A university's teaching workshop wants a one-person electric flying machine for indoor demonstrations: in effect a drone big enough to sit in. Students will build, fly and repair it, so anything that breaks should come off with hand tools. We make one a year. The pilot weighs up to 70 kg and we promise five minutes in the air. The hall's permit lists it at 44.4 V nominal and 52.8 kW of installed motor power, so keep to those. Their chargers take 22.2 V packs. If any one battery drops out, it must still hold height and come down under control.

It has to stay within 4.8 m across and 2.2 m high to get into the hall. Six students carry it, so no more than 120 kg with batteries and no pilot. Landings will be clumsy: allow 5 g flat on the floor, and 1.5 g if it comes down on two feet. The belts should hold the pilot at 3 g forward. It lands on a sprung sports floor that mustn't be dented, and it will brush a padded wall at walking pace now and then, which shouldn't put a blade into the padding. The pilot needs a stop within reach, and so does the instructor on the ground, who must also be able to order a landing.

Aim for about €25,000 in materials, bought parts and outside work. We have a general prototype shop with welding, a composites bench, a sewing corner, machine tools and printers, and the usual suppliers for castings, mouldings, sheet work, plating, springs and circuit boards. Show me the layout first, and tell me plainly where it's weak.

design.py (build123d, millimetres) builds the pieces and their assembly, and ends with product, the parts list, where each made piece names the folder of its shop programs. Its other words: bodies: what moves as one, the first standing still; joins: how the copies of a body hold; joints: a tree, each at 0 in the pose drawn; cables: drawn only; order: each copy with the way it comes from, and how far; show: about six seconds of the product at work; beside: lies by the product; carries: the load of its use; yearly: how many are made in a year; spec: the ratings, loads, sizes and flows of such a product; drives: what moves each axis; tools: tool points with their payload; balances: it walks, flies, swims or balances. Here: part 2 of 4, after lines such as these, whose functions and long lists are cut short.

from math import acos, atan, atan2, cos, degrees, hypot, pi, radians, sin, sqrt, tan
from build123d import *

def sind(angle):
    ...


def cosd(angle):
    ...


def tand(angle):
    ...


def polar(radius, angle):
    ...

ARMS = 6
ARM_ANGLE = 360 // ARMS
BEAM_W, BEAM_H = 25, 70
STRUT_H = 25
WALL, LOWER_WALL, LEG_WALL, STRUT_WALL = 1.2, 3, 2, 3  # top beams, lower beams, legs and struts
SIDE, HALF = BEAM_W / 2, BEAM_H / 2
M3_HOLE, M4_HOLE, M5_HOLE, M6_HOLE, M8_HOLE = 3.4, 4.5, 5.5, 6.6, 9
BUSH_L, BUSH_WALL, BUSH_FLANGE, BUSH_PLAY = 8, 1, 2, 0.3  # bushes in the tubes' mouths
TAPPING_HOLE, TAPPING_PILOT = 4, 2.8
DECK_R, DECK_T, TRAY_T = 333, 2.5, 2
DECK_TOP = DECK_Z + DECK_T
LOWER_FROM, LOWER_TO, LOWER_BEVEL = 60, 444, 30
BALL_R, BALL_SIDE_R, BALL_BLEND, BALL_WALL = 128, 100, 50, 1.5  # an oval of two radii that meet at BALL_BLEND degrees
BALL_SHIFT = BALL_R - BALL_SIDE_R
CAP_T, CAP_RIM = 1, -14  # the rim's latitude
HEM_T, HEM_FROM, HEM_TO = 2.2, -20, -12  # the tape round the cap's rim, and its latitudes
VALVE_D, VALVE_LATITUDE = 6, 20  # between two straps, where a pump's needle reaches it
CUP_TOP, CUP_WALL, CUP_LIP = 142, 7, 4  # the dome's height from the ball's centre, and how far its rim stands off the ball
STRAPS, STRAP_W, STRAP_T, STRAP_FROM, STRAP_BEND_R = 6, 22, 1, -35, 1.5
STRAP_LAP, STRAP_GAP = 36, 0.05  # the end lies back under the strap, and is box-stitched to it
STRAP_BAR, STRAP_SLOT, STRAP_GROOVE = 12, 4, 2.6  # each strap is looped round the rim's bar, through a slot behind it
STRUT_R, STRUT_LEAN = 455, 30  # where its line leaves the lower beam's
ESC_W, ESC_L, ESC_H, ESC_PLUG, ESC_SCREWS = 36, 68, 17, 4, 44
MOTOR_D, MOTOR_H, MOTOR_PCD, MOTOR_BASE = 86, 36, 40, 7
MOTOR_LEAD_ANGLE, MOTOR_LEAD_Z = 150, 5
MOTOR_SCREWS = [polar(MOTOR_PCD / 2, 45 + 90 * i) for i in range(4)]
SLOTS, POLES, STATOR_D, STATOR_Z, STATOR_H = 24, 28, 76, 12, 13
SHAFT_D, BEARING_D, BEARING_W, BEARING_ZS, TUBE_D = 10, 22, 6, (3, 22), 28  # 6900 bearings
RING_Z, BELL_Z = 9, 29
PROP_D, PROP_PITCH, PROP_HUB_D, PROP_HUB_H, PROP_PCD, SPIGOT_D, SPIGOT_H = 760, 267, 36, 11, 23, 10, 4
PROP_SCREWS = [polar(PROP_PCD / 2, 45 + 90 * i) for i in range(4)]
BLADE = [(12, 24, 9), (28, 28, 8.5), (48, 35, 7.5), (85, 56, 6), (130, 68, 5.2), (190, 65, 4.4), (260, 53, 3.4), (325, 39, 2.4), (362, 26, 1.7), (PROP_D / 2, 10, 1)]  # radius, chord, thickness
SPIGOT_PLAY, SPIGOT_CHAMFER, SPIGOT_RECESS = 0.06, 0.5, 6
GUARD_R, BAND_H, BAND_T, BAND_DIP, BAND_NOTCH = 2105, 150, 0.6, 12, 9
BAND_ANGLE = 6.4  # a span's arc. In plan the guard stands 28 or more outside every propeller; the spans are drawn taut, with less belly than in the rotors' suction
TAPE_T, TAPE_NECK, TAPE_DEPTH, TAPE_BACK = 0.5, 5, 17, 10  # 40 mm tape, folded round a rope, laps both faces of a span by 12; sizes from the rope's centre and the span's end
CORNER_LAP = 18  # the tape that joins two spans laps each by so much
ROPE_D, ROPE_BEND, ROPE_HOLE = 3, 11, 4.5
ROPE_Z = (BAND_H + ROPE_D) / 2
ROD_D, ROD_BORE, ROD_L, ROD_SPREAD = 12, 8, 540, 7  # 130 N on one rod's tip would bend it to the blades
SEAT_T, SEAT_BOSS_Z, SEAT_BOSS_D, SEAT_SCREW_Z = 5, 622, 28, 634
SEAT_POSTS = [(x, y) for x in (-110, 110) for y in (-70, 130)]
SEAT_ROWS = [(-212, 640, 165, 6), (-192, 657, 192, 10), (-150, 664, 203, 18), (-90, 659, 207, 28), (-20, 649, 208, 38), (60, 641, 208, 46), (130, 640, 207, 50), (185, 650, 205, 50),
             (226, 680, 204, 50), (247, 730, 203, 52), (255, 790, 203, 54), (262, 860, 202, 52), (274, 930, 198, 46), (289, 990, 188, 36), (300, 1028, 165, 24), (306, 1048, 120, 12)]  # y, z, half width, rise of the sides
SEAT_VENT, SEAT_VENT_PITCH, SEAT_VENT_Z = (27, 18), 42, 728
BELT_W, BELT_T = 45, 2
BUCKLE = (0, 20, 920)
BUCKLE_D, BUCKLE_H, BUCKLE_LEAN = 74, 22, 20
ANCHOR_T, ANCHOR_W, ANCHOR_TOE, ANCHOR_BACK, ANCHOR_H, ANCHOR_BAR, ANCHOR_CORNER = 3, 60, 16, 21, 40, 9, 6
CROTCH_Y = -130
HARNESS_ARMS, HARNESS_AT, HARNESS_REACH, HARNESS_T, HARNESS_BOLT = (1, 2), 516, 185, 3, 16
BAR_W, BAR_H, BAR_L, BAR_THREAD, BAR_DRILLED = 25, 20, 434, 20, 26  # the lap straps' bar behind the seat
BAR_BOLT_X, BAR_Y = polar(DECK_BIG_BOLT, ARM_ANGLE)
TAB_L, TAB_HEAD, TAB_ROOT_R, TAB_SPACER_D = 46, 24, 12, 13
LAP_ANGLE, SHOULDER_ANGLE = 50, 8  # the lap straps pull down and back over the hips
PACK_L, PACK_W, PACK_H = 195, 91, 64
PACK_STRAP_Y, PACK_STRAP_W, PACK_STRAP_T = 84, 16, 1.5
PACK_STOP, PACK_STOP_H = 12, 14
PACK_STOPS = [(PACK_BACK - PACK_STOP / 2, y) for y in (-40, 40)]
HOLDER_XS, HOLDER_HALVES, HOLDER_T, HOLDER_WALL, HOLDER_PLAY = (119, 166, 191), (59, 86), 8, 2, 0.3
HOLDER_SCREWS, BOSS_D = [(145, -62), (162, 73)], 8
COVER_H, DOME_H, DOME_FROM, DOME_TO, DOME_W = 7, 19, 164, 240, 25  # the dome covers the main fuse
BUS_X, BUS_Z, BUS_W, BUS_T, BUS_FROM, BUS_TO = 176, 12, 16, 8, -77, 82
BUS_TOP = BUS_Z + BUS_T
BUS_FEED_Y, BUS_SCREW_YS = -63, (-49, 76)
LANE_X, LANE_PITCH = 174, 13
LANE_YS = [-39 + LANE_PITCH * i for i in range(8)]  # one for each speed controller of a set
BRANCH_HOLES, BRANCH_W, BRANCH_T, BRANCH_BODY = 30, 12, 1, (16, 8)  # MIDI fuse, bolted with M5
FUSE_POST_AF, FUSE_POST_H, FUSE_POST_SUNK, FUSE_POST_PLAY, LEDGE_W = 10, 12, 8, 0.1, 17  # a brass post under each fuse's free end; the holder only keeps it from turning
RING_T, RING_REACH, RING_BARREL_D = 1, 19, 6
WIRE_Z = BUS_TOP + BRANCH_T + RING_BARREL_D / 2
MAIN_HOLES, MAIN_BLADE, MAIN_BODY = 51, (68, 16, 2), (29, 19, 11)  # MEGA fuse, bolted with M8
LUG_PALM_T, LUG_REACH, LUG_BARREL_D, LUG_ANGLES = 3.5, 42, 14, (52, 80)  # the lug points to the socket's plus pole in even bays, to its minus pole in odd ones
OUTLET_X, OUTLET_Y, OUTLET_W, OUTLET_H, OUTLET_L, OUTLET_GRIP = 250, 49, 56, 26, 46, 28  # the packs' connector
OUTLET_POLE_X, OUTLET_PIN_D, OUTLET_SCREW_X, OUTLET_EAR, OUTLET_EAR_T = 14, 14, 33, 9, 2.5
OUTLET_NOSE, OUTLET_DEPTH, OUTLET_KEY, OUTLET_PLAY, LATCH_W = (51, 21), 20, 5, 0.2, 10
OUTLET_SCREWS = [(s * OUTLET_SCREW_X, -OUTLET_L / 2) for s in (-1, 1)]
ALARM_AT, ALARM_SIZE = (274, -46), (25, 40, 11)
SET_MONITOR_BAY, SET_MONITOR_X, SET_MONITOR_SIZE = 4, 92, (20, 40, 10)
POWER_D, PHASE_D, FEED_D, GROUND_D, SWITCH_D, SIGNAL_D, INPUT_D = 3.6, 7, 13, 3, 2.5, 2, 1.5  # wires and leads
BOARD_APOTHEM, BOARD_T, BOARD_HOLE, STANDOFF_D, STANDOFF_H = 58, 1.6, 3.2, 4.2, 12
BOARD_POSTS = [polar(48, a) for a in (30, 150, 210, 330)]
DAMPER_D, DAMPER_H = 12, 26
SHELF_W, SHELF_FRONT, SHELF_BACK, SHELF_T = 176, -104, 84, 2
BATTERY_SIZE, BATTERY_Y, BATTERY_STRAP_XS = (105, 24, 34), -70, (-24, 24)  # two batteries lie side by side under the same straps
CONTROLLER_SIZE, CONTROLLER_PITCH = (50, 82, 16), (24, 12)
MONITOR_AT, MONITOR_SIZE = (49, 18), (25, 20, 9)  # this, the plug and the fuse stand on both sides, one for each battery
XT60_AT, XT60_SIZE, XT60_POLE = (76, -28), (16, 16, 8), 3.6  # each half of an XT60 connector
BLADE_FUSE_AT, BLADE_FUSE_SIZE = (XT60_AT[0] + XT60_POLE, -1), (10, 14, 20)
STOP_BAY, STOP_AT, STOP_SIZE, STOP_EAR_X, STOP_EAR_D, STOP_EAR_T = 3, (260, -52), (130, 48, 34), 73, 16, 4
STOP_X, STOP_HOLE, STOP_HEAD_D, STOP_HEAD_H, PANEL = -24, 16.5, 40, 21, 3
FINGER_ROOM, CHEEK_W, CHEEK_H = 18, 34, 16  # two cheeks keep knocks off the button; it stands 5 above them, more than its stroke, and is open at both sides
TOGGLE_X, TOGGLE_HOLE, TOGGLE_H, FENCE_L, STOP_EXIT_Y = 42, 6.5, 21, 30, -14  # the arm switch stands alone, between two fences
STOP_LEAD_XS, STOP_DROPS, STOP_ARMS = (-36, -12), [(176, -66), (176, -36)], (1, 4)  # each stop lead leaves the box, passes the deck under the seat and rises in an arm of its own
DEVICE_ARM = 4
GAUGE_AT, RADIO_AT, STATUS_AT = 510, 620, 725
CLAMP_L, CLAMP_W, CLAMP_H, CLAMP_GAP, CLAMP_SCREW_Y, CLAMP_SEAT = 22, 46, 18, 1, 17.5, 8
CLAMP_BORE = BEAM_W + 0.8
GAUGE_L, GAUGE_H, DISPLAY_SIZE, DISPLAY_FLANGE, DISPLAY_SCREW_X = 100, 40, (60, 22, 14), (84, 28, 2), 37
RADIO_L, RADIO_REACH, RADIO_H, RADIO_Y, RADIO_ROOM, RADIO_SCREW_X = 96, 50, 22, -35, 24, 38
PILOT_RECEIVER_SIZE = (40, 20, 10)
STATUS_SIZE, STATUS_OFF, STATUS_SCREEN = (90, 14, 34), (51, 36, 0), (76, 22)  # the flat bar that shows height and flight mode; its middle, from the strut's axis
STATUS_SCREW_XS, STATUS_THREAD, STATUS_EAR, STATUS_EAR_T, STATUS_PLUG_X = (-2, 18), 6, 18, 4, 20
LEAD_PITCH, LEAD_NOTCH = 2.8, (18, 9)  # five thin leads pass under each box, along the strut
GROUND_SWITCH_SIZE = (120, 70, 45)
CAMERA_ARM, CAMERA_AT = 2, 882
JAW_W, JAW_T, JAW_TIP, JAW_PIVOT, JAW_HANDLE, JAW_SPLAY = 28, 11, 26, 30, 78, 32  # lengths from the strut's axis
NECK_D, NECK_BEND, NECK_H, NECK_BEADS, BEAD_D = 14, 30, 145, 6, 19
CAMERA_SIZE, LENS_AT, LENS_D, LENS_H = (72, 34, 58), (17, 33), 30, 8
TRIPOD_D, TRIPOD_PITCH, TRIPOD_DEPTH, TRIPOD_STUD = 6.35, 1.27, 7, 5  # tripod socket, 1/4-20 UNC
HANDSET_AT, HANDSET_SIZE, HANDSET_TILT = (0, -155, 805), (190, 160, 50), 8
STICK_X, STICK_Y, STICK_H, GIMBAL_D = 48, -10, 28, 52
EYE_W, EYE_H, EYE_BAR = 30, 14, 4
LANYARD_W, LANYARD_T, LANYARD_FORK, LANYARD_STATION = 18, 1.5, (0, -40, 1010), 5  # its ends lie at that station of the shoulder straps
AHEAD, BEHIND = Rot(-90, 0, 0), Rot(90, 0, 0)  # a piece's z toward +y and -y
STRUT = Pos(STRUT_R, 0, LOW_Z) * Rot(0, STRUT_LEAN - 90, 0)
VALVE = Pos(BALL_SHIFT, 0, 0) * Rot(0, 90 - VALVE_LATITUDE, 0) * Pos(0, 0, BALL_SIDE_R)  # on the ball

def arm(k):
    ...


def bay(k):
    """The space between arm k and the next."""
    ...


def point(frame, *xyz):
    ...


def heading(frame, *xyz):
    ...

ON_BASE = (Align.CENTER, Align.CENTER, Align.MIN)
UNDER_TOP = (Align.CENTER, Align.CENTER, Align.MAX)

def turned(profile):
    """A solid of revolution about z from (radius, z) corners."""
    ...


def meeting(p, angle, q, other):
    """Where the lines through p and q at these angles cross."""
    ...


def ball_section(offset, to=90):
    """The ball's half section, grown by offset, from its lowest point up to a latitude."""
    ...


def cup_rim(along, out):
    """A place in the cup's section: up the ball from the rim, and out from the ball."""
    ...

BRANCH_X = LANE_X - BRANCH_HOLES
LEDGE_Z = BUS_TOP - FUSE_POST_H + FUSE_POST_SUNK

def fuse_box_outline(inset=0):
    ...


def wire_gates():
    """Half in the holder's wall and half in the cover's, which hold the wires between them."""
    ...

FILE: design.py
def make_block_holder():
    """The base of a fuse box: it seats the block and the wires' fuses, carries the pack's socket, and stops the pack by two posts through the tray."""
    with BuildPart() as holder:
        extrude(fuse_box_outline(), amount=WIRE_Z)
        extrude(Pos(0, 0, HOLDER_T) * fuse_box_outline(HOLDER_WALL), amount=WIRE_Z, mode=Mode.SUBTRACT)
        with BuildSketch():  # the socket's pad
            start, end = HOLDER_XS[-1] - 2 * HOLDER_WALL, OUTLET_X + OUTLET_SCREW_X + OUTLET_EAR / 2
            with Locations(((start + end) / 2, OUTLET_Y - OUTLET_L / 2)):
                RectangleRounded(end - start, OUTLET_L, 2)
        extrude(amount=HOLDER_T)
        with BuildSketch(Plane.XY.offset(HOLDER_T)):
            with Locations(PACK_STOPS):
                RectangleRounded(PACK_STOP, PACK_STOP, 1)
        extrude(amount=-HOLDER_T - PACK_STOP_H)
        chamfer(holder.edges().group_by(Axis.Z)[0], 0.8)
        with Locations((BUS_X, (BUS_FROM + BUS_TO) / 2)):  # the block's plinth
            Box(BUS_W + 2 * HOLDER_WALL, BUS_TO - BUS_FROM, BUS_Z, align=ON_BASE)
        with Locations((BRANCH_X, (LANE_YS[0] + LANE_YS[-1]) / 2)):  # a ledge for the fuses' other ends
            Box(LEDGE_W, LANE_PITCH * len(LANE_YS) + 2, LEDGE_Z, align=ON_BASE)
        with Locations((DOME_TO - HOLDER_WALL / 2, BUS_FEED_Y)):  # and one for the main fuse's
            Box(DOME_W - 2 * HOLDER_WALL + 1, DOME_W - HOLDER_WALL, BUS_TOP - 1, align=(Align.MAX, Align.CENTER, Align.MIN))
        with Locations(HOLDER_SCREWS):
            Cylinder(BOSS_D / 2, WIRE_Z, align=ON_BASE)
        for x, z in ((BUS_X, BUS_Z), (BUS_X + MAIN_HOLES, BUS_TOP)):  # these hold the heads of the main fuse's bolts
            with BuildSketch(Plane.XY.offset(z)):
                with Locations((x, BUS_FEED_Y)):
                    RegularPolygon(6.5 + HOLDER_PLAY, 6, major_radius=False)
            extrude(amount=-6, mode=Mode.SUBTRACT)
        with BuildSketch(Plane.XY.offset(LEDGE_Z)):
            with Locations([(BRANCH_X, y) for y in LANE_YS]):
                RegularPolygon(FUSE_POST_AF / 2 + FUSE_POST_PLAY, 6, major_radius=False)
        extrude(amount=-FUSE_POST_SUNK, mode=Mode.SUBTRACT)
        with Locations([(BUS_X, y, BUS_Z) for y in BUS_SCREW_YS]):  # blind, so that these live screws stay insulated from the tray
            Cylinder(TAPPING_PILOT / 2, BUS_Z - 2.5, align=UNDER_TOP, mode=Mode.SUBTRACT)
        with Locations(*HOLDER_SCREWS, *((OUTLET_X + x, OUTLET_Y + y) for x, y in OUTLET_SCREWS)):
            Hole(TAPPING_PILOT / 2)
        add(wire_gates(), mode=Mode.SUBTRACT)
    return holder.part


def make_block_cover():
    """Shuts a fuse box, with a dome over the main fuse and a slot for its lug."""
    with BuildPart() as cover:
        for inset, mode in ((0, Mode.ADD), (HOLDER_WALL, Mode.SUBTRACT)):
            extrude(Pos(0, 0, WIRE_Z) * fuse_box_outline(inset), amount=COVER_H - inset, mode=mode)
            with BuildSketch(Plane.XY.offset(WIRE_Z)):
                with Locations(((DOME_FROM + DOME_TO) / 2, BUS_FEED_Y)):
                    RectangleRounded(DOME_TO - DOME_FROM - 2 * inset, DOME_W - 2 * inset, 4 - inset)
            extrude(amount=DOME_H - inset, mode=mode)
        with Locations([(x, y, WIRE_Z) for x, y in HOLDER_SCREWS]):
            Cylinder(BOSS_D / 2, COVER_H, align=ON_BASE)
            Hole(TAPPING_HOLE / 2)
        with BuildSketch(Plane.XY.offset(WIRE_Z)):  # vents
            with Locations([(LANE_X - BRANCH_HOLES / 2, y) for y in LANE_YS]):
                SlotOverall(BRANCH_BODY[0], 3)
        extrude(amount=COVER_H, mode=Mode.SUBTRACT)
        add(wire_gates(), mode=Mode.SUBTRACT)
    return cover.part


def tube_bush(height, wall, bevel=0):
    """Keeps the wires off the sawn edge of a tube, whose mouth passes through the origin. Its flange covers half the wall, clear of the plates on the tube."""
    inside = [size - 2 * (wall + BUSH_PLAY) for size in (height, BEAM_W)]
    with BuildPart() as bush:
        for size, width, start, end in ((height - wall, BEAM_W - wall, -BUSH_FLANGE, 0), (*inside, 0, BUSH_L)):
            with BuildSketch(Plane.XZ):
                Polygon(*((s * size / 2, z - s * size / 2 * tand(bevel)) for s, z in ((-1, start), (1, start), (1, end), (-1, end))), align=None)
            extrude(amount=width / 2, both=True)
        Box(*(size - 2 * BUSH_WALL for size in inside), 2 * height, mode=Mode.SUBTRACT)
        fillet(bush.faces().filter_by(lambda face: face.inner_wires()).sort_by(Axis.Z)[0].inner_wires()[0].edges(), 1)
    return bush.part


def make_beam_bush():
    return tube_bush(BEAM_H, LOWER_WALL)


def make_knee_bush():
    """In the lower beam's outer mouth, where the wires turn up into the strut."""
    return tube_bush(BEAM_H, LOWER_WALL, LOWER_BEVEL)


def make_strut_bush():
    return tube_bush(STRUT_H, STRUT_WALL)


def clamp_half(length, height, reach=CLAMP_W / 2, screws=(0,), hole=TAPPING_PILOT, depth=13):
    """Half of a clamp round the strut, from just above its middle plane up to height."""
    with BuildPart() as half:
        with BuildSketch(Plane.XY.offset(CLAMP_GAP / 2)):
            with Locations((0, (CLAMP_W / 2 - reach) / 2)):
                RectangleRounded(length, CLAMP_W / 2 + reach, 4)
        extrude(amount=height - CLAMP_GAP / 2)
        chamfer(half.faces().sort_by(Axis.Z)[-1].edges(), 1)
        Box(length, CLAMP_BORE, STRUT_H, mode=Mode.SUBTRACT)
        with Locations([(x, s * CLAMP_SCREW_Y, 0) for x in screws for s in (-1, 1)]):
            Cylinder(hole / 2, depth, align=ON_BASE, mode=Mode.SUBTRACT)
    return half.part


def clamp_back(length, height, reach=CLAMP_W / 2, screws=(0,)):
    with BuildPart() as back:
        add(clamp_half(length, height, reach, screws, TAPPING_HOLE))
        with Locations([(x, s * CLAMP_SCREW_Y, CLAMP_SEAT) for x in screws for s in (-1, 1)]):
            Cylinder(3.7, height, align=ON_BASE, mode=Mode.SUBTRACT)
    return back.part


def make_strut_clamp():
    return clamp_back(CLAMP_L, CLAMP_H)


def make_stop_box():
    """Holds the stop button, which a palm strikes and two fingers reset, and the arm switch."""
    length, width, height = STOP_SIZE
    with BuildPart() as box:
        with BuildSketch():
            RectangleRounded(length, width, 2 * PANEL)
        extrude(amount=height)
        chamfer(box.faces().sort_by(Axis.Z)[-1].edges(), 0.8)
        with BuildSketch():
            SlotCenterToCenter(2 * STOP_EAR_X, STOP_EAR_D)
            with GridLocations(2 * STOP_EAR_X, 0, 2, 1):
                Circle(M5_HOLE / 2, mode=Mode.SUBTRACT)
        extrude(amount=STOP_EAR_T)
        with BuildSketch():
            RectangleRounded(length - 2 * PANEL, width - 2 * PANEL, PANEL)
        extrude(amount=height - PANEL, mode=Mode.SUBTRACT)
        with BuildSketch(Plane.YZ):
            with Locations((0, height + (CHEEK_H - PANEL) / 2)):
                RectangleRounded(CHEEK_W, CHEEK_H + PANEL, PANEL)
        cheek = extrude(amount=PANEL / 2, both=True, mode=Mode.PRIVATE)
        with Locations([(STOP_X + s * (STOP_HEAD_D / 2 + FINGER_ROOM + PANEL / 2), 0) for s in (-1, 1)]):
            add(cheek)
        with BuildSketch(Plane.XZ):
            with Locations((TOGGLE_X, height + TOGGLE_H / 2)):
                RectangleRounded(FENCE_L, TOGGLE_H + 2 * PANEL, PANEL)
        fence = extrude(amount=PANEL / 2, both=True, mode=Mode.PRIVATE)
        with GridLocations(0, width - PANEL, 1, 2):
            add(fence)
        with Locations((STOP_X, 0)):
            Hole(STOP_HOLE / 2)  # 16 mm panel switch
        with Locations((TOGGLE_X, 0)):
            Hole(TOGGLE_HOLE / 2)
        with Locations((length / 2, STOP_EXIT_Y), *(Pos(x, width / 2) * Rot(0, 0, 90) for x in STOP_LEAD_XS)):  # each holds a lead down on the deck
            Box(3 * PANEL, LEAD_PITCH, LEAD_PITCH, align=ON_BASE, mode=Mode.SUBTRACT)
    return box.part


def make_gauge_box():
    """Holds the batteries' gauge before the pilot's eyes."""
    with BuildPart() as box:
        add(clamp_half(GAUGE_L, GAUGE_H))
        with Locations((0, 0, GAUGE_H)):
            Box(*(size + 2 * HOLDER_PLAY for size in DISPLAY_SIZE), align=UNDER_TOP, mode=Mode.SUBTRACT)
        Box(DISPLAY_SIZE[0], LEAD_NOTCH[0], GAUGE_H, align=ON_BASE, mode=Mode.SUBTRACT)
        with Locations((0, 0, STRUT_H / 2)):
            Box(GAUGE_L, *LEAD_NOTCH, mode=Mode.SUBTRACT)
        with GridLocations(2 * DISPLAY_SCREW_X, 0, 2, 1):
            Hole(TAPPING_PILOT / 2)
    return box.part


def make_receiver_box():
    """Holds the receiver of the pilot's radio in a chamber beside the strut."""
    with BuildPart() as box:
        add(clamp_half(RADIO_L, RADIO_H, RADIO_REACH, (-RADIO_SCREW_X, RADIO_SCREW_X)))
        with Locations((0, RADIO_Y, 0)):
            Box(RADIO_L - 2 * PANEL, RADIO_ROOM, RADIO_H - PANEL, align=ON_BASE, mode=Mode.SUBTRACT)
        with Locations((0, 0, STRUT_H / 2)):
            Box(RADIO_L, *LEAD_NOTCH, mode=Mode.SUBTRACT)
        with Locations((RADIO_L / 2, RADIO_Y, CLAMP_GAP / 2)):  # lead exit
            Box(4 * PANEL, LEAD_PITCH, LEAD_PITCH, align=ON_BASE, mode=Mode.SUBTRACT)
    return box.part


def make_receiver_box_back():
    with BuildPart() as back:
        add(clamp_back(RADIO_L, RADIO_H, RADIO_REACH, (-RADIO_SCREW_X, RADIO_SCREW_X)))
        with Locations((0, RADIO_Y, 0)):
            Box(RADIO_L - 2 * PANEL, RADIO_ROOM, RADIO_H - PANEL, align=ON_BASE, mode=Mode.SUBTRACT)
    return back.part


DEVICES = arm(DEVICE_ARM) * STRUT
STATUS = Pos(point(DEVICES, STATUS_AT, 0, 0) + Vector(STATUS_OFF))


def make_display_bracket():
    """A clamp half with a level arm, which holds the status display by its back."""
    level, back = (DEVICES * Pos(STATUS_AT, 0, 0)).inverse() * STATUS, -STATUS_SIZE[1] / 2
    root, tip, heel = -STATUS_SIZE[0] / 2, STATUS_SCREW_XS[1] + 7, STATUS_SCREW_XS[0] - 8
    with BuildPart() as bracket:
        with BuildSketch(Plane(level)):
            Polygon((root, back), (root, back - 12), (heel - 16, back - 22), (heel, back - STATUS_EAR_T), (tip, back - STATUS_EAR_T), (tip, back), align=None)
        extrude(amount=STATUS_EAR / 2, both=True)
        Box(4 * CLAMP_L, CLAMP_W - 6, 2 * CLAMP_H, mode=Mode.SUBTRACT)
        add(clamp_half(CLAMP_L, CLAMP_H + 3))
        with Locations((0, 0, STRUT_H / 2)):
            Box(CLAMP_L, *LEAD_NOTCH, mode=Mode.SUBTRACT)
        with Locations([level * Pos(x, back, 0) * AHEAD for x in STATUS_SCREW_XS]):
            Cylinder(M3_HOLE / 2, 3 * STATUS_EAR_T, mode=Mode.SUBTRACT)
    return bracket.part


# ---------------------------------------------------------------- cloth
ROPE_TURN = (ARM_ANGLE + BAND_ANGLE) / 2  # to each side of a rod's tip
ROPE_PIVOT = GUARD_R + 0.4 - ROPE_BEND  # the centre of its bend there
SPAN_X, SPAN_Y = ROPE_PIVOT + ROPE_BEND * cosd(ROPE_TURN), ROPE_BEND * sind(ROPE_TURN)  # where a span begins
BAND_CHORD = 2 * (SPAN_X * sind(30) - SPAN_Y * cosd(30))
BAND_APOTHEM = SPAN_X * cosd(30) + SPAN_Y * sind(30)
BAND_R = BAND_CHORD / 2 / sind(BAND_ANGLE / 2)
BAND_DRAW = BAND_R * (1 - cosd(BAND_ANGLE / 2))


def band_outline(length):
    """A span seen from outside: both edges dip with the ropes, and the corners clear the rod tips."""
    with BuildSketch() as outline:
        with BuildLine():
            for s in (1, -1):
                ThreePointArc((-length / 2, s * BAND_H / 2), (0, s * (BAND_H / 2 - BAND_DIP)), (length / 2, s * BAND_H / 2))
                Line((s * length / 2, -BAND_H / 2), (s * length / 2, BAND_H / 2))
        make_face()
        with GridLocations(length, BAND_H, 2, 2):
            Rectangle(2 * BAND_NOTCH, 2 * BAND_NOTCH, rotation=45, mode=Mode.SUBTRACT)
    return outline.sketch


def make_guard_band():
    """One span, with its chord along x and its belly toward -y. Its long edges are curved, so tapes make the sleeves for the ropes."""
    with BuildPart() as band:
        with BuildSketch():
            with BuildLine():
                arcs = [CenterArc((0, BAND_R - BAND_DRAW), BAND_R + s * BAND_T / 2, 270 - BAND_ANGLE / 2, BAND_ANGLE) for s in (1, -1)]
                for end in (0, 1):
                    Line(arcs[0] @ end, arcs[1] @ end)
            make_face()
        extrude(amount=BAND_H, both=True)
        extrude(Plane.XZ * band_outline(BAND_CHORD + 0.2), amount=2 * BAND_DRAW, both=True, mode=Mode.INTERSECT)
    return band.part


def make_rope_sleeve():
    """A tape that is folded round the rope along a span's upper edge, and sewn through both its flaps and the span between them."""
    span = Edge.make_three_point_arc((-BAND_CHORD / 2, 0, ROPE_Z), (0, -BAND_DRAW, ROPE_Z - BAND_DIP), (BAND_CHORD / 2, 0, ROPE_Z))
    path = span.trim(TAPE_BACK / span.length, 1 - TAPE_BACK / span.length)
    with BuildPart() as tape:
        with BuildSketch(Plane(path @ 0, x_dir=Vector(0, 0, 1).cross(path % 0), z_dir=path % 0)):
            for grow, mode in ((TAPE_T, Mode.ADD), (0, Mode.SUBTRACT)):
                r, neck = ROPE_D / 2 + grow, BAND_T / 2 + grow
                x, y = polar(r, degrees(acos(r / hypot(neck, TAPE_NECK)) - atan2(TAPE_NECK, neck)))
                with BuildLine():
                    Polyline((x, y), (neck, -TAPE_NECK), (neck, -TAPE_DEPTH), (-neck, -TAPE_DEPTH), (-neck, -TAPE_NECK), (-x, y))
                    ThreePointArc((-x, y), (0, r), (x, y))
                make_face(mode=mode)
        sweep(path=path)
    return tape.part


def make_corner_tape():
    """Sewn over the ends of two spans, between their sleeves."""
    with BuildPart() as tape:
        with BuildSketch():
            with BuildLine():
                tips = []
                for out in (0, TAPE_T):
                    arc = CenterArc((0, 0), ROPE_BEND + BAND_T / 2 + out, -ROPE_TURN, 2 * ROPE_TURN)
                    tips.append([PolarLine(arc @ end, CORNER_LAP, s * (ROPE_TURN + 90)) @ 1 for end, s in ((0, -1), (1, 1))])
                for ends in zip(*tips):
                    Line(*ends)
            make_face()
        extrude(amount=ROPE_Z - TAPE_DEPTH - 1, both=True)
    return tape.part


def make_ball_cap():
    with BuildPart() as cap:
        revolve(ball_section(CAP_T, CAP_RIM), axis=Axis.Z)
        revolve(ball_section(0), axis=Axis.Z, mode=Mode.SUBTRACT)
    return cap.part


STRAP_R = BALL_SIDE_R + CAP_T  # inside radius where it lies on the cap
STRAP_KNEE = cup_rim(STRAP_BAR - 0.8, CUP_WALL - 0.8)  # centre of its bend into the slot
STRAP_HEEL = cup_rim(STRAP_BAR - 0.8, STRAP_GROOVE + STRAP_BEND_R)  # and of its bend back under the bar
STRAP_SPAN = hypot(STRAP_KNEE[0] - BALL_SHIFT, STRAP_KNEE[1])
STRAP_TO = degrees(atan2(STRAP_KNEE[1], STRAP_KNEE[0] - BALL_SHIFT) - acos((STRAP_R - STRAP_BEND_R) / STRAP_SPAN))
TAIL_R = STRAP_R - STRAP_GAP - STRAP_T  # inside radius of the end that lies between strap and ball
TAIL_KINK = meeting(cup_rim(0, STRAP_GROOVE - STRAP_T - STRAP_BEND_R), BALL_BLEND + 90, (BALL_SHIFT + (TAIL_R - STRAP_BEND_R) / cosd(STRAP_TO), 0), STRAP_TO + 90)  # where it meets the strap
TAIL_RUN = TAIL_KINK[1] * cosd(STRAP_TO) - (TAIL_KINK[0] - BALL_SHIFT) * sind(STRAP_TO)  # the straight part of the lap
STRAP_BENDS = [((BALL_SHIFT, 0), STRAP_R, STRAP_FROM, STRAP_TO), (STRAP_KNEE, STRAP_BEND_R, STRAP_TO, BALL_BLEND + 90), (STRAP_HEEL, STRAP_BEND_R, BALL_BLEND + 90, BALL_BLEND + 180),
               (TAIL_KINK, STRAP_BEND_R, BALL_BLEND, STRAP_TO), ((BALL_SHIFT, 0), TAIL_R, STRAP_TO, STRAP_TO - degrees((STRAP_LAP - TAIL_RUN) / TAIL_R))]  # centre, inside radius, from, to


def make_ball_strap():
    """Rises from the cap round the ball, loops round the cup's rim and comes back under itself. Its ends are stitched before the ball, let down, passes between two straps."""
    with BuildPart() as strap:
        with BuildSketch(Plane.XZ):
            with BuildLine():
                rims = []
                for out in (0, STRAP_T):
                    arcs = [CenterArc(centre, r + (out if end > start else STRAP_T - out), start, end - start) for centre, r, start, end in STRAP_BENDS]
                    for before, after in zip(arcs, arcs[1:]):
                        Line(before @ 1, after @ 0)
                    rims.append((arcs[0] @ 0, arcs[-1] @ 1))
                for ends in zip(*rims):
                    Line(*ends)
            make_face()
        extrude(amount=STRAP_W / 2, both=True)
    return strap.part


def make_cap_hem():
    """A folded tape, sewn round the cap's rim and over the straps."""
    with BuildPart() as hem:
        with BuildSketch(Plane.XZ):
            with BuildLine():
                arcs = [CenterArc((BALL_SHIFT, 0), STRAP_R + out, HEM_FROM, HEM_TO - HEM_FROM) for out in (0, HEM_T)]
                for end in (0, 1):
                    Line(arcs[0] @ end, arcs[1] @ end)
            make_face()
        revolve(axis=Axis.Z)
        with BuildSketch(Plane.XZ):
            with Locations((BALL_SHIFT, 0)):
                Circle(STRAP_R + STRAP_T)
        lane = extrude(amount=STRAP_W / 2, both=True, mode=Mode.PRIVATE)
        with PolarLocations(0, STRAPS, 180 / STRAPS):
            add(lane, mode=Mode.SUBTRACT)
    return hem.part


def make_splitter_board():
    """Gives each of the flight controller's twelve outputs to two speed controllers, through a buffer each."""
    with BuildPart() as board:
        with BuildSketch():
            RegularPolygon(BOARD_APOTHEM, 2 * ARMS, major_radius=False, rotation=15)
            with Locations(BOARD_POSTS):
                Circle(BOARD_HOLE / 2, mode=Mode.SUBTRACT)
        extrude(amount=BOARD_T)
    return board.part


# ---------------------------------------------------------------- bought: the outrunner motor, from its mounting face up
def make_motor_base():
    with BuildPart() as base:
        seat, low, high = BEARING_D / 2, BEARING_ZS[0] + BEARING_W, BEARING_ZS[1]
        add(turned([(seat, 0), (MOTOR_PCD / 2 + 6, 0), (MOTOR_D / 2, 3), (MOTOR_D / 2, MOTOR_BASE), (TUBE_D / 2 + 2, MOTOR_BASE), (TUBE_D / 2 + 2, STATOR_Z), (TUBE_D / 2, STATOR_Z),
                    (TUBE_D / 2, high + BEARING_W), (seat, high + BEARING_W), (seat, high), (seat - 1.5, high), (seat - 1.5, low), (seat, low)]))
        with BuildSketch():  # cooling slots
            with PolarLocations(33, 6):
                SlotOverall(20, 8, rotation=90)
        extrude(amount=MOTOR_BASE, mode=Mode.SUBTRACT)
        with Locations(Rot(0, 0, MOTOR_LEAD_ANGLE) * Pos(MOTOR_D / 2 - 1, 0, MOTOR_LEAD_Z - 0.5)):
            Box(8, 12, 7)
        with Locations(MOTOR_SCREWS):
            Cylinder(2, MOTOR_BASE, align=ON_BASE, mode=Mode.SUBTRACT)
    return base.part


TOOTH_W, COIL_R, COIL_L = 3, 30, 11


def make_motor_stator():
    with BuildPart() as stator:
        with BuildSketch(Plane.XY.offset(STATOR_Z)):
            Circle(STATOR_D / 2)
            Circle(STATOR_D / 2 - 1.5, mode=Mode.SUBTRACT)
            with PolarLocations(STATOR_D / 2, SLOTS, 180 / SLOTS):
                Rectangle(6, 2, mode=Mode.SUBTRACT)
            Circle(COIL_R - COIL_L / 2 - 0.5)
            with PolarLocations(COIL_R, SLOTS):
                Rectangle(COIL_L + 3, TOOTH_W)
            with PolarLocations(19, 6):
                Circle(3, mode=Mode.SUBTRACT)
            Circle(TUBE_D / 2, mode=Mode.SUBTRACT)
        extrude(amount=STATOR_H)
    return stator.part


def make_motor_winding():
    with BuildPart() as winding:
        with PolarLocations(COIL_R, SLOTS):
            with Locations((0, 0, STATOR_Z + STATOR_H / 2)):
                Box(COIL_L, TOOTH_W + 3, STATOR_H + 5)
                Box(COIL_L, TOOTH_W, STATOR_H, mode=Mode.SUBTRACT)
        with BuildSketch(Plane.XY.offset(STATOR_Z - 2)):  # the ring of links between the coils
            Circle(COIL_R)
            Circle(COIL_R - 3, mode=Mode.SUBTRACT)
        extrude(amount=-2)
    return winding.part


def make_motor_magnet_ring():
    with BuildPart() as ring:
        with BuildSketch(Plane.XY.offset(RING_Z)):
            Circle(MOTOR_D / 2)
            Circle(MOTOR_D / 2 - 2, mode=Mode.SUBTRACT)
        extrude(amount=BELL_Z - RING_Z)
        with PolarLocations(STATOR_D / 2 + 2, POLES):
            with Locations((0, 0, STATOR_Z)):
                Box(3, 7, STATOR_H, align=ON_BASE)
    return ring.part


def make_motor_bell():
    """The spoked top of the rotor, with the shaft and the propeller's spigot."""
    with BuildPart() as bell:
        shaft, spigot, rim, clip = SHAFT_D / 2, (SPIGOT_D - SPIGOT_PLAY) / 2, MOTOR_D / 2, BEARING_ZS[0]
        add(turned([(0, 0.8), (shaft, 0.8), (shaft, clip - 1), (4, clip - 1), (4, clip), (shaft, clip), (shaft, BELL_Z - 1), (shaft + 1.5, BELL_Z - 1), (shaft + 1.5, BELL_Z),
                    (17, BELL_Z), (19, MOTOR_H - 3.5), (rim - 3, BELL_Z + 2), (rim - 3, BELL_Z), (rim, BELL_Z), (rim, BELL_Z + 3), (rim - 3, BELL_Z + 5), (19, MOTOR_H),
                    (spigot, MOTOR_H), (spigot, MOTOR_H + SPIGOT_H - 0.5), (spigot - 0.5, MOTOR_H + SPIGOT_H), (0, MOTOR_H + SPIGOT_H)]))
        with BuildSketch(Plane.XY.offset(BELL_Z)):
            with PolarLocations(29, 6):
                SlotOverall(22, 13, rotation=90)
            with Locations(PROP_SCREWS):
                Circle(1.5)
        extrude(amount=MOTOR_H - BELL_Z, mode=Mode.SUBTRACT)
    return bell.part


def make_motor_bearing():
    bore, out, w = SHAFT_D / 2 + 0.03, BEARING_D / 2, BEARING_W
    return turned([(bore, 0), (6.9, 0), (6.9, 0.5), (9.3, 0.5), (9.3, 0), (out, 0), (out, w), (9.3, w), (9.3, w - 0.5), (6.9, w - 0.5), (6.9, w), (bore, w)])


def make_motor_circlip():
    with BuildPart() as clip:
        with BuildSketch():
            Circle(6.8)
            Circle(4, mode=Mode.SUBTRACT)
            Rectangle(8, 3, align=(Align.MIN, Align.CENTER), mode=Mode.SUBTRACT)
        extrude(amount=0.95)
    return clip.part


def make_propeller_ccw():
    """Two twisted blades along x; it lifts when it turns anticlockwise."""
    sections = []
    for r, chord, thick in BLADE:
        twist = min(degrees(atan(PROP_PITCH / (2 * pi * r))), 20, max(r - 25, 0) / 3)
        camber = chord * twist / 500
        with BuildSketch(Plane((r, 0, PROP_HUB_H / 2), x_dir=(0, cosd(twist), sind(twist)), z_dir=(1, 0, 0))) as section:
            with BuildLine():
                nose, tail = 0.42 * chord, -0.58 * chord
                Spline((tail, 0.2), (-0.2 * chord, camber + 0.36 * thick), (0.2 * chord, camber + 0.48 * thick), (nose, 0),
                       (0.2 * chord, camber - 0.48 * thick), (-0.2 * chord, camber - 0.36 * thick), (tail, -0.2))
                Line((tail, -0.2), (tail, 0.2))
            make_face()
        sections.append(section.sketch)
    with BuildPart() as propeller:
        blade = loft(sections)
        add(blade, rotation=(0, 0, 180))
        Cylinder(PROP_HUB_D / 2, PROP_HUB_H, align=ON_BASE)
        Hole(SPIGOT_D / 2)
        with Locations(PROP_SCREWS):
            Hole(1.6)
    return propeller.part


def make_propeller_cw():
    with BuildPart() as propeller:
        add(mirror(make_propeller_ccw(), Plane.XZ, mode=Mode.PRIVATE))
    return propeller.part

def make_speed_controller():
    """A finned case on its base; supply toward -y, motor and signal toward +y. Each power wire has a 4 mm bullet of its own, which passes the grommets."""
    with BuildPart() as esc:
        with BuildSketch():
            RectangleRounded(ESC_W, ESC_L, 2)
        extrude(amount=ESC_H)
        with Locations((0, 4, ESC_H)):
            with GridLocations(4.6, 0, 7, 1):
                Box(2.6, ESC_L - 22, 4, align=UNDER_TOP, mode=Mode.SUBTRACT)
        with Locations([Pos(x, s * ESC_L / 2, ESC_H / 2) * AHEAD for s, xs in ((-1, (-5, 5)), (1, (-4.5, 2, 8.5))) for x in xs]):
            Cylinder(3, 2 * ESC_PLUG)
        with Locations((-13, ESC_L / 2, 3.5)):
            Box(7, 2 * ESC_PLUG, 4)
        with GridLocations(0, ESC_SCREWS, 1, 2):
            Cylinder(1.5, 6, align=ON_BASE, mode=Mode.SUBTRACT)
    return esc.part


# ---------------------------------------------------------------- bought: guard, feet, seat and harness
def make_guard_rod():
    return turned([(ROD_BORE / 2, 0), (ROD_D / 2, 0), (ROD_D / 2, ROD_L), (ROD_BORE / 2, ROD_L)])


def make_guard_rope():
    """One ring through six rod tips, along an edge of the band. It is drawn taut and spliced in place; the splice is left out"""
    x, y = SPAN_X, SPAN_Y
    with BuildLine():
        span = ThreePointArc((x, y, 0), point(bay(0), BAND_APOTHEM - BAND_DRAW, 0, -BAND_DIP), point(arm(1), x, -y, 0))
        bend = ThreePointArc((x, -y, 0), (ROPE_PIVOT + ROPE_BEND, 0, 0), (x, y, 0))
    with BuildPart() as rope:
        for path in (span, bend):
            with BuildSketch(Plane(path @ 0, z_dir=path % 0)):
                Circle(ROPE_D / 2)
            length = sweep(path=path, mode=Mode.PRIVATE)
            with PolarLocations(0, ARMS):
                add(length)
        with PolarLocations(0, ARMS):  # a whipping on each side of a tip
            with Locations((x, -y), (x, y)):
                Sphere(ROPE_D / 2 + 0.4)
    return rope.part


def make_ball():
    with BuildPart() as ball:
        revolve(ball_section(0), axis=Axis.Z)
        revolve(ball_section(-BALL_WALL), axis=Axis.Z, mode=Mode.SUBTRACT)
        with Locations(VALVE):
            Cylinder(VALVE_D / 2, 6 * BALL_WALL, mode=Mode.SUBTRACT)
    return ball.part


def make_ball_valve():
    return turned([(0, -12), (VALVE_D / 2, -10), (VALVE_D / 2, 0), (1, 0), (0, -1)])


def make_seat():
    """A one-piece shell with a perforated back, on four bosses."""
    sections = []
    for i, (y, z, half, rise) in enumerate(SEAT_ROWS):
        before, after = SEAT_ROWS[max(i - 1, 0)], SEAT_ROWS[min(i + 1, len(SEAT_ROWS) - 1)]
        with BuildSketch(Plane((0, y, z), x_dir=(-1, 0, 0), z_dir=(0, after[0] - before[0], after[1] - before[1]))) as section:
            with BuildLine():
                shares = (-1, -0.85, -0.6, -0.3, 0, 0.3, 0.6, 0.85, 1)
                face = Spline([(f * half, rise * abs(f) ** 3) for f in shares])
                back = Spline([(f * (half + 3), rise * abs(f) ** 3 - SEAT_T) for f in shares])
                for end in (0, 1):
                    Line(face @ end, back @ end)
            make_face()
        sections.append(section.sketch)
    with BuildPart() as seat:
        loft(sections)
        with BuildSketch(Plane.XZ.offset(-170)):
            for row in range(7):
                with Locations((0, SEAT_VENT_Z + row * SEAT_VENT_PITCH)):
                    with GridLocations(SEAT_VENT_PITCH, 0, 9 if row < 6 else 7, 1):
                        Ellipse(SEAT_VENT[1] / 2, SEAT_VENT[0] / 2)
        extrude(amount=-160, mode=Mode.SUBTRACT)
        for x, y in SEAT_POSTS:
            under = min(SEAT_ROWS, key=lambda row: abs(row[0] - y))[1]
            with Locations((x, y, SEAT_BOSS_Z)):
                Cylinder(SEAT_BOSS_D / 2, under + 9 - SEAT_BOSS_Z if y > 0 else under + 5 - SEAT_BOSS_Z, align=ON_BASE)
                Cylinder(M6_HOLE / 2, 20, align=ON_BASE, mode=Mode.SUBTRACT)
            with Locations((x, y, SEAT_SCREW_Z)):
                Cylinder(7, 50, align=ON_BASE, mode=Mode.SUBTRACT)
        with Locations((0, CROTCH_Y + ANCHOR_BACK, SEAT_BOSS_Z)):
            Box(BELT_W + 10, 18, 60, align=ON_BASE, mode=Mode.SUBTRACT)
    return seat.part


BUCKLE_FRAME = Pos(BUCKLE) * Rot(90 - BUCKLE_LEAN, 0, 0)  # z away from the pilot
CROTCH_ANCHOR = Pos(0, CROTCH_Y, DECK_TOP) * Rot(0, 0, -90)
BELT_BAR = Pos(0, BAR_Y, DECK_TOP + BAR_H / 2)
LAP_TABS = [BELT_BAR * Plane((s * BAR_L / 2, 0, 0), x_dir=(0, -cosd(LAP_ANGLE), sind(LAP_ANGLE)), z_dir=(s, 0, 0)).location for s in (1, -1)]
SHOULDER_TABS = [arm(k) * STRUT * Pos(HARNESS_AT, -ANCHOR_T / 2, HARNESS_REACH) * AHEAD * Rot(0, 0, -90 - SHOULDER_ANGLE) for k in HARNESS_ARMS]
ANCHOR_EYE = Pos(ANCHOR_T / 2 - ANCHOR_BACK, 0, ANCHOR_H - ANCHOR_BAR / 2)
TAB_EYE = Pos(TAB_L - ANCHOR_BAR / 2, 0, ANCHOR_T / 2) * Rot(0, 90, 0)


def strap_planes(eye, stations, tongue):
    """A strap's sections and their widths: from an anchor's bar (along the eye's y) through stations (place, across) to its tongue at the buckle."""
    neck = ANCHOR_BAR / 2 + BELT_T / 2
    latch = BUCKLE_FRAME * Rot(0, 0, tongue)
    rows = [*((point(eye, 0, 0, z), heading(eye, 0, 1, 0), BELT_W) for z in (neck, neck + 22)), *((Vector(p), Vector(across), BELT_W) for p, across in stations),
            (point(latch, BUCKLE_D / 2 + 22, 0, 3), heading(latch, 0, 1, 0), 38), (point(latch, BUCKLE_D / 2, 0, 3), heading(latch, 0, 1, 0), 26)]
    planes, last = [], rows[0][1]
    for i, (p, across, w) in enumerate(rows):
        along = sum(((b[0] - a[0]).normalized() for a, b in zip(rows[max(i - 1, 0):i + 1], rows[max(i - 1, 0) + 1:i + 2])), Vector()).normalized()
        last = (across - along * across.dot(along)).normalized() * (1 if across.dot(last) > 0 else -1)
        planes.append((Plane(p, x_dir=last, z_dir=along), w))
    return planes


def webbing(eye, stations, tongue):
    """A strap with a loop round its anchor's bar, as it lies on a pilot."""
    sections = []
    for plane, w in strap_planes(eye, stations, tongue):
        with BuildSketch(plane) as section:
            Rectangle(w - 0.4, BELT_T)
        sections.append(section.sketch)
    with BuildPart() as strap:
        loft(sections)
        with BuildSketch(Plane(eye * BEHIND)):
            RectangleRounded(ANCHOR_T + 2 * BELT_T, ANCHOR_BAR + 2 * BELT_T, BELT_T)
            Rectangle(ANCHOR_T, ANCHOR_BAR, mode=Mode.SUBTRACT)
        extrude(amount=BELT_W / 2, both=True)
    return strap.part


SHOULDER_STRAP = SHOULDER_TABS[0] * TAB_EYE, [((213, 370, 1136), (1, -0.6, -1.4)), ((170, 300, 1150), (1, -0.5, -0.3)), ((132, 215, 1160), (1, -0.2, 0)),
                                              ((112, 140, 1138), (1, -0.1, -0.1)), ((88, 88, 1080), (1, 0, -0.3)), ((54, 52, 1016), (1, 0, -0.5))], 62


def make_shoulder_strap_left():
    """It turns a quarter between its upright tab and the shoulder."""
    return webbing(*SHOULDER_STRAP)


def make_lap_strap_left():
    return webbing(LAP_TABS[0] * TAB_EYE, [((218, 150, 705), (0, 1, 0.85)), ((204, 104, 765), (0, 1, 0.85)), ((168, 60, 826), (0, 1, 1)), ((114, 26, 874), (0, 1, 1.6))], -20)


def make_shoulder_strap_right():
    with BuildPart() as strap:
        add(mirror(make_shoulder_strap_left(), Plane.YZ, mode=Mode.PRIVATE))
    return strap.part


def make_lap_strap_right():
    with BuildPart() as strap:
        add(mirror(make_lap_strap_left(), Plane.YZ, mode=Mode.PRIVATE))
    return strap.part


def make_crotch_strap():
    return webbing(CROTCH_ANCHOR * ANCHOR_EYE, [((0, -102, 705), (1, 0, 0)), ((0, -72, 760), (1, 0, 0)), ((0, -30, 815), (1, 0, 0))], -90)


def make_harness_buckle():
    """A rotary buckle: a quarter turn of the paddle frees all straps."""
    with BuildPart() as buckle:
        Cylinder(BUCKLE_D / 2, BUCKLE_H - 8, align=ON_BASE)
        fillet(buckle.edges().sort_by(Axis.Z)[-1], 5)
        with BuildSketch():
            Circle(18)
            with PolarLocations(0, 2):
                SlotOverall(58, 12)
        extrude(amount=BUCKLE_H)
    return buckle.part


# ---------------------------------------------------------------- bought: supply and avionics
def case(length, width, height, radius):
    with BuildPart() as piece:
        with BuildSketch():
            RectangleRounded(length, width, radius)
        extrude(amount=height)
        fillet(piece.faces().sort_by(Axis.Z)[-1].edges(), radius / 2)
    return piece.part


def make_battery_pack():
    with BuildPart() as pack:
        Box(PACK_W, PACK_L, PACK_H, align=ON_BASE)
        fillet(pack.edges(), 5)
    return pack.part


def strap_loop(width, height, sheet):
    """A hook-and-loop strap round a battery and the sheet under it."""
    with BuildPart() as strap:
        with BuildSketch(Plane.XZ):
            with Locations((0, (height - sheet) / 2)):
                RectangleRounded(width + 2 * PACK_STRAP_T, height + sheet + 2 * PACK_STRAP_T, PACK_STRAP_T)
                Rectangle(width, height + sheet, mode=Mode.SUBTRACT)
        extrude(amount=PACK_STRAP_W / 2, both=True)
    return strap.part


def make_pack_strap():
    return strap_loop(PACK_W, PACK_H, TRAY_T)


def make_battery_strap():
    return strap_loop(2 * BATTERY_SIZE[1], BATTERY_SIZE[2], SHELF_T)


def keyed_nose(play):
    """The corners at the minus end are cut off, so that the plug enters one way round only."""
    with BuildSketch(Plane.XZ) as nose:
        with Locations((0, OUTLET_H / 2)):
            Rectangle(*(size + 2 * play for size in OUTLET_NOSE))
        chamfer(nose.vertices().group_by(Axis.X)[0], OUTLET_KEY)
    return nose.sketch


OUTLET_PINS = [Pos(s * OUTLET_POLE_X, -OUTLET_DEPTH, OUTLET_H / 2) * AHEAD for s in (-1, 1)]  # minus, plus


def make_pack_socket():
    """Lies on z = 0 with its mouth toward +y. Its pins stand inside the shroud, and a catch on top takes the plug's latch."""
    with BuildPart() as socket:
        Box(OUTLET_W, OUTLET_L, OUTLET_H, align=(Align.CENTER, Align.MAX, Align.MIN))
        with BuildSketch():
            with Locations((0, -OUTLET_L / 2)):
                SlotCenterToCenter(2 * OUTLET_SCREW_X, OUTLET_EAR)
            with Locations(OUTLET_SCREWS):
                Circle(TAPPING_HOLE / 2, mode=Mode.SUBTRACT)
        extrude(amount=OUTLET_EAR_T)
        extrude(keyed_nose(OUTLET_PLAY), amount=OUTLET_DEPTH, mode=Mode.SUBTRACT)
        with Locations(OUTLET_PINS):
            Cylinder(OUTLET_PIN_D / 2, OUTLET_DEPTH - 5, align=ON_BASE)
        with BuildSketch(Plane.YZ):
            with Locations((0, OUTLET_H)):
                Polygon((-6, 0), (-2, 0), (-5, 1), (-6, 1), align=None)
        extrude(amount=LATCH_W / 2, both=True)
    return socket.part


def make_pack_plug():
    """The same on every pack. Its live contacts are sleeves, sunk in the nose."""
    with BuildPart() as plug:
        Box(OUTLET_W, OUTLET_GRIP, OUTLET_H, align=(Align.CENTER, Align.MIN, Align.MIN))
        extrude(keyed_nose(0), amount=OUTLET_DEPTH - 1)
        with Locations(OUTLET_PINS):
            Cylinder(OUTLET_PIN_D / 2, OUTLET_DEPTH - 3, align=ON_BASE, mode=Mode.SUBTRACT)
        with BuildSketch(Plane.YZ):  # the latch
            with Locations((0, OUTLET_H)):
                Polygon((14, 0), (20, 0), (20, 2.7), (-12, 2.7), (-12, 1.6), (-8, 0.4), (-6.2, 0.4), (-6.2, 1.2), (14, 1.2), align=None)
        extrude(amount=LATCH_W / 2, both=True)
    return plug.part


def make_branch_fuse():
    """Its blade lies on z = 0, from one hole toward -x."""
    with BuildPart() as fuse:
        with Locations((-BRANCH_HOLES / 2, 0, BRANCH_T / 2)):
            Box(BRANCH_HOLES + 11, BRANCH_W, BRANCH_T)
            Box(BRANCH_BODY[0], BRANCH_W, BRANCH_BODY[1])
            with GridLocations(BRANCH_HOLES, 0, 2, 1):
                Hole(M5_HOLE / 2)
    return fuse.part


def ring_lug(hole, palm_d, palm_t, barrel_d, barrel_l, reach, bore):
    """Its palm lies on z = 0; the barrel, toward +x, is crimped on the wire."""
    with BuildPart() as lug:
        with BuildSketch():
            Circle(palm_d / 2)
            Rectangle(reach - barrel_l + 2, barrel_d - 3, align=(Align.MIN, Align.CENTER))
            Circle(hole / 2, mode=Mode.SUBTRACT)
        extrude(amount=palm_t)
        with Locations(Pos(reach, 0, barrel_d / 2) * Rot(0, 90, 0)):
            Cylinder(barrel_d / 2, barrel_l, align=UNDER_TOP)
            Cylinder(bore / 2, barrel_l - 2, align=UNDER_TOP, mode=Mode.SUBTRACT)
    return lug.part


def make_wire_lug():
    return ring_lug(5.3, 10, RING_T, RING_BARREL_D, 12, RING_REACH, POWER_D)


def make_terminal_fuse():
    """Its blade lies on z = 0, from one hole toward +x."""
    with BuildPart() as fuse:
        with Locations((MAIN_HOLES / 2, 0, MAIN_BLADE[2] / 2)):
            Box(*MAIN_BLADE)
            Box(*MAIN_BODY)
            with GridLocations(MAIN_HOLES, 0, 2, 1):
                Hole(4.3)
    return fuse.part


def make_cable_lug():
    return ring_lug(8.4, 20, LUG_PALM_T, LUG_BARREL_D, 20, LUG_REACH, 10)


def make_cell_alarm():
    return case(*ALARM_SIZE, 2)


def make_set_monitor():
    return case(*SET_MONITOR_SIZE, 2)


def make_battery_gauge():
    """A display on a flange, which lies on the panel's face at z = 0."""
    with BuildPart() as gauge:
        add(case(*DISPLAY_FLANGE, 2))
        with GridLocations(2 * DISPLAY_SCREW_X, 0, 2, 1):
            Hole(TAPPING_HOLE / 2)
        Box(*DISPLAY_SIZE, align=UNDER_TOP)
        with Locations((0, 0, DISPLAY_FLANGE[2])):  # the screen
            Box(DISPLAY_SIZE[0] - 4, DISPLAY_SIZE[1] - 2, 1, mode=Mode.SUBTRACT)
    return gauge.part


def xt60_half(pins):
    """From its mating face, y = 0, toward +y."""
    with BuildPart() as half:
        Box(*XT60_SIZE, align=(Align.CENTER, Align.MIN, Align.MIN))
        chamfer(half.edges().filter_by(Axis.Y).group_by(Axis.X)[0 if pins else -1], 2)  # the key
        with Locations([Pos(s * XT60_POLE, 0, XT60_SIZE[2] / 2) * AHEAD for s in (-1, 1)]):
            Cylinder(1.75, 14, mode=Mode.ADD if pins else Mode.SUBTRACT)
    return half.part


def make_avionics_socket():
    return xt60_half(pins=True)


def make_avionics_plug():
    return xt60_half(pins=False)


def make_avionics_fuse():
    return case(*BLADE_FUSE_SIZE, 2)


def make_flight_controller():
    with BuildPart() as controller:
        add(case(*CONTROLLER_SIZE, 5))
        with Locations((0, 0, CONTROLLER_SIZE[2])):  # the sockets' wells
            with GridLocations(*CONTROLLER_PITCH, 2, 5):
                Box(13, 4, 3, mode=Mode.SUBTRACT)
    return controller.part


def make_avionics_battery():
    return case(*BATTERY_SIZE, 4)


def make_receiver():
    with BuildPart() as receiver:
        add(case(27, 46, 14, 2))
        with Locations(Pos(6, 18, 10) * Rot(-10, 20, 0), Pos(8, -18, 10) * Rot(10, 70, 0)):  # aerials
            Cylinder(1, 60, align=ON_BASE)
    return receiver.part


def make_pilot_receiver():
    return case(*PILOT_RECEIVER_SIZE, 2)


def make_power_monitor():
    return case(*MONITOR_SIZE, 2)


def make_positioning_module():
    return case(38, 38, 9, 8)


def make_buzzer():
    return turned([(0, 0), (12, 0), (12, 6), (11, 7), (1.5, 7), (1.5, 4), (0, 4)])


def make_damper():
    r = DAMPER_D / 2
    return turned([(1.5, 0), (r, 0), (r, 3), (r - 1.5, DAMPER_H / 2), (r, DAMPER_H - 3), (r, DAMPER_H), (1.5, DAMPER_H), (1.5, DAMPER_H - 7), (0, DAMPER_H - 7), (0, 7), (1.5, 7)])


def make_stop_button():
    """A mushroom head on a 16 mm bush; the panel's face is z = 0."""
    r, top = STOP_HEAD_D / 2, STOP_HEAD_H
    return turned([(0, -23), (7.5, -23), (7.5, -10), (8, -10), (8, 0), (11, 0), (11, 3), (8, 3), (8, 10), (r, 10), (r, top - 4), (r - 6, top - 1), (0, top)])


def make_toggle_switch():
    """Its lever is locked at both ends, until the sleeve on it is pulled up."""
    with BuildPart() as toggle:
        add(turned([(0, -PANEL), (3, -PANEL), (3, 5), (1.5, 5), (1.5, 9), (2.7, 9), (2.7, TOGGLE_H - 1), (1.7, TOGGLE_H), (0, TOGGLE_H)]))
        with Locations((0, 0, -PANEL)):
            Box(13, 12, 10, align=UNDER_TOP)
            with GridLocations(0, 5, 1, 2):
                Box(10, 0.8, 15, align=UNDER_TOP)
    return toggle.part


def make_status_display():
    """A flat bar with its screen toward +y, and two M3 threads in its back."""
    length, depth, _ = STATUS_SIZE
    with BuildPart() as display:
        with BuildSketch(Plane.XZ):
            RectangleRounded(length, STATUS_SIZE[2], 4)
        extrude(amount=depth / 2, both=True)
        with Locations((0, depth / 2, 0)):
            Box(STATUS_SCREEN[0], 2, STATUS_SCREEN[1], mode=Mode.SUBTRACT)
        with Locations([Pos(x, -depth / 2, 0) * AHEAD for x in STATUS_SCREW_XS]):
            Cylinder(1.5, STATUS_THREAD, align=ON_BASE, mode=Mode.SUBTRACT)
    return display.part


CLIP = arm(CAMERA_ARM) * STRUT * Pos(CAMERA_AT, 0, 0)
NECK_ROOT = STRUT_H / 2 + JAW_T
NECK_TURN = 90 - STRUT_LEAN  # from square to the strut to upright
NECK_TOP = Pos(0, 0, NECK_ROOT) * Pos(NECK_BEND, 0, 0) * Rot(0, NECK_TURN, 0) * Pos(-NECK_BEND, 0, NECK_H)
CAMERA = Pos((CLIP * NECK_TOP).position)


def make_camera_clamp():
    """Two jaws grip the strut, which runs along x; their handles stand out toward -y. The spring in the pivot is left out"""
    grip, back = STRUT_H / 2, NECK_ROOT
    jaw = [(JAW_TIP, grip + 1), (JAW_TIP - 3, back - 4), (SIDE, back), (-SIDE, back), (-JAW_PIVOT - 6, 14), (-JAW_HANDLE + 16, JAW_SPLAY - 2), (-JAW_HANDLE, JAW_SPLAY + 3),
           (-JAW_HANDLE, JAW_SPLAY - 5), (-JAW_HANDLE + 20, JAW_SPLAY - 13), (-JAW_PIVOT - 4, 1), (-JAW_PIVOT + 4, 1), (-SIDE - 2, grip), (JAW_TIP - 3, grip)]
    with BuildPart() as clamp:
        with BuildSketch(Plane.YZ):
            for s in (1, -1):
                Polygon(*[(y, s * z) for y, z in jaw][::s], align=None)
            with Locations((-JAW_PIVOT, 0)):
                Circle(10)
        extrude(amount=JAW_W / 2, both=True)
    return clamp.part


def make_gooseneck():
    """A chain of ball joints from the clamp's inner jaw, with a tripod stud on top."""
    bent = NECK_TOP * Pos(0, 0, -NECK_H)
    with BuildPart() as neck:
        with BuildSketch(Plane.XY.offset(NECK_ROOT)):
            Circle(NECK_D / 2)
        revolve(axis=Axis((NECK_BEND, 0, NECK_ROOT), (0, 1, 0)), revolution_arc=NECK_TURN)
        pitch, r, bead = NECK_H / NECK_BEADS, NECK_D / 2, BEAD_D / 2
        beads = [(radius, pitch * (i + share)) for i in range(NECK_BEADS) for radius, share in ((r, 0), (bead, 0.45), (bead, 0.75))]
        with Locations(bent):
            add(turned([(0, 0), *beads[:-1], (bead, NECK_H), (TRIPOD_D / 2, NECK_H), (TRIPOD_D / 2, NECK_H + TRIPOD_STUD), (0, NECK_H + TRIPOD_STUD)]))
    return neck.part


def make_camera():
    """In its pale housing, with the lens toward -y."""
    with BuildPart() as camera:
        with BuildSketch(Plane.XZ):
            RectangleRounded(CAMERA_SIZE[0], CAMERA_SIZE[2], 8, align=(Align.CENTER, Align.MIN))
        extrude(amount=CAMERA_SIZE[1] / 2, both=True)
        front = Pos(0, -CAMERA_SIZE[1] / 2, 0)
        with Locations(front * Pos(LENS_AT[0], 0, LENS_AT[1]) * BEHIND):
            Cylinder(LENS_D / 2 + 2, LENS_H, align=ON_BASE)
            Cylinder(LENS_D / 2, LENS_H, align=ON_BASE, mode=Mode.SUBTRACT)
        with Locations(front * Pos(-LENS_AT[0], 0, LENS_AT[1])):  # the front screen
            Box(16, 2, 18, mode=Mode.SUBTRACT)
        with Locations((-LENS_AT[0], 0, CAMERA_SIZE[2])):  # the shutter button
            Cylinder(5, 4, align=ON_BASE)
        Cylinder(TRIPOD_D / 2, TRIPOD_DEPTH, align=ON_BASE, mode=Mode.SUBTRACT)
    return camera.part


def make_camera_lens():
    return turned([(0, 0), (LENS_D / 2, 0), (LENS_D / 2, LENS_H - 2), (LENS_D / 4, LENS_H), (0, LENS_H)])


HANDSET = Pos(HANDSET_AT) * Rot(-HANDSET_TILT, 0, 0)
HANDSET_BAR = HANDSET * Pos(0, 0, HANDSET_SIZE[2] + EYE_H - EYE_BAR / 2)


def make_radio_set():
    """Lies on its back, with two sticks, four switches, a screen on the pilot's side, the aerial's hump in front and an eye for the lanyard."""
    width, length, height = HANDSET_SIZE
    with BuildPart() as handset:
        with BuildSketch():
            RectangleRounded(width, length, 30)
        extrude(amount=height)
        chamfer(handset.edges().filter_by(Plane.XY), 7)
        with BuildSketch(Plane.XY.offset(height / 2)):
            with Locations((0, -length / 2)):
                SlotOverall(width / 2, 30)
        extrude(amount=height / 5, both=True)
        with Locations([(s * STICK_X, STICK_Y, height) for s in (-1, 1)]):
            Cylinder(GIMBAL_D / 2, 6, mode=Mode.SUBTRACT)
            add(turned([(0, -3), (2, -3), (2, STICK_H - 12), (4.5, STICK_H - 12), (4.5, STICK_H), (0, STICK_H)]))
        with Locations([Pos(s * x, 20 - length / 2, height - 2) * Rot(20, 0, 0) for x in (STICK_X - 8, STICK_X + 16) for s in (-1, 1)]):
            Cylinder(2, 20, align=ON_BASE)
        with Locations((0, length / 2 - 34, height)):
            Box(width / 2, 36, 2, mode=Mode.SUBTRACT)
        with Locations((0, 0, height)):
            Box(EYE_W, EYE_BAR, EYE_H, align=ON_BASE)
            Box(EYE_W - 2 * EYE_BAR, EYE_BAR, EYE_H - EYE_BAR, align=ON_BASE, mode=Mode.SUBTRACT)
    return handset.part


def make_lanyard():
    """Looped through the radio set's eye; it forks on the pilot's chest, and each end is looped round a shoulder strap"""
    shoulder, fork, reach = strap_planes(*SHOULDER_STRAP)[LANYARD_STATION][0], Vector(LANYARD_FORK), BELT_W / 2 + LANYARD_T
    inner = min((shoulder.from_local_coords((s * reach, 0, 0)) for s in (-1, 1)), key=lambda p: p.X)

    def tape(start, end):
        way = (end - start).normalized()
        with Locations(Plane(start, x_dir=Vector(1, 0, 0) - way * way.X, z_dir=way)):
            Box(LANYARD_W, LANYARD_T, (end - start).length + 1, align=ON_BASE)

    with BuildPart() as lanyard:
        with BuildSketch(shoulder):
            RectangleRounded(BELT_W + 4 * LANYARD_T, BELT_T + 3 * LANYARD_T, LANYARD_T)
        extrude(amount=LANYARD_W / 2, both=True)
        tape(inner, fork)
        add(make_shoulder_strap_left(), mode=Mode.SUBTRACT)
        mirror(about=Plane.YZ)
        tape(point(HANDSET_BAR, 0, 0, EYE_BAR / 2 + LANYARD_T / 2), fork)
        with Locations(HANDSET_BAR):
            Box(LANYARD_W + 1, EYE_BAR + 2 * LANYARD_T, EYE_BAR + 2 * LANYARD_T)
            Box(2 * LANYARD_W, EYE_BAR, EYE_BAR, mode=Mode.SUBTRACT)
    return lanyard.part


def make_ground_switch():
    """A flush button orders a landing; the mushroom stops the motors."""
    with BuildPart() as switch:
        add(case(*GROUND_SWITCH_SIZE, 8))
        with Locations((-25, 0)):
            add(turned([(0, 45), (10, 45), (10, 56), (20, 56), (20, 63), (14, 68), (0, 69)]))
        with Locations((30, 0)):
            add(turned([(0, 45), (14, 45), (14, 54), (12, 54), (12, 52), (0, 52)]))
    return switch.part
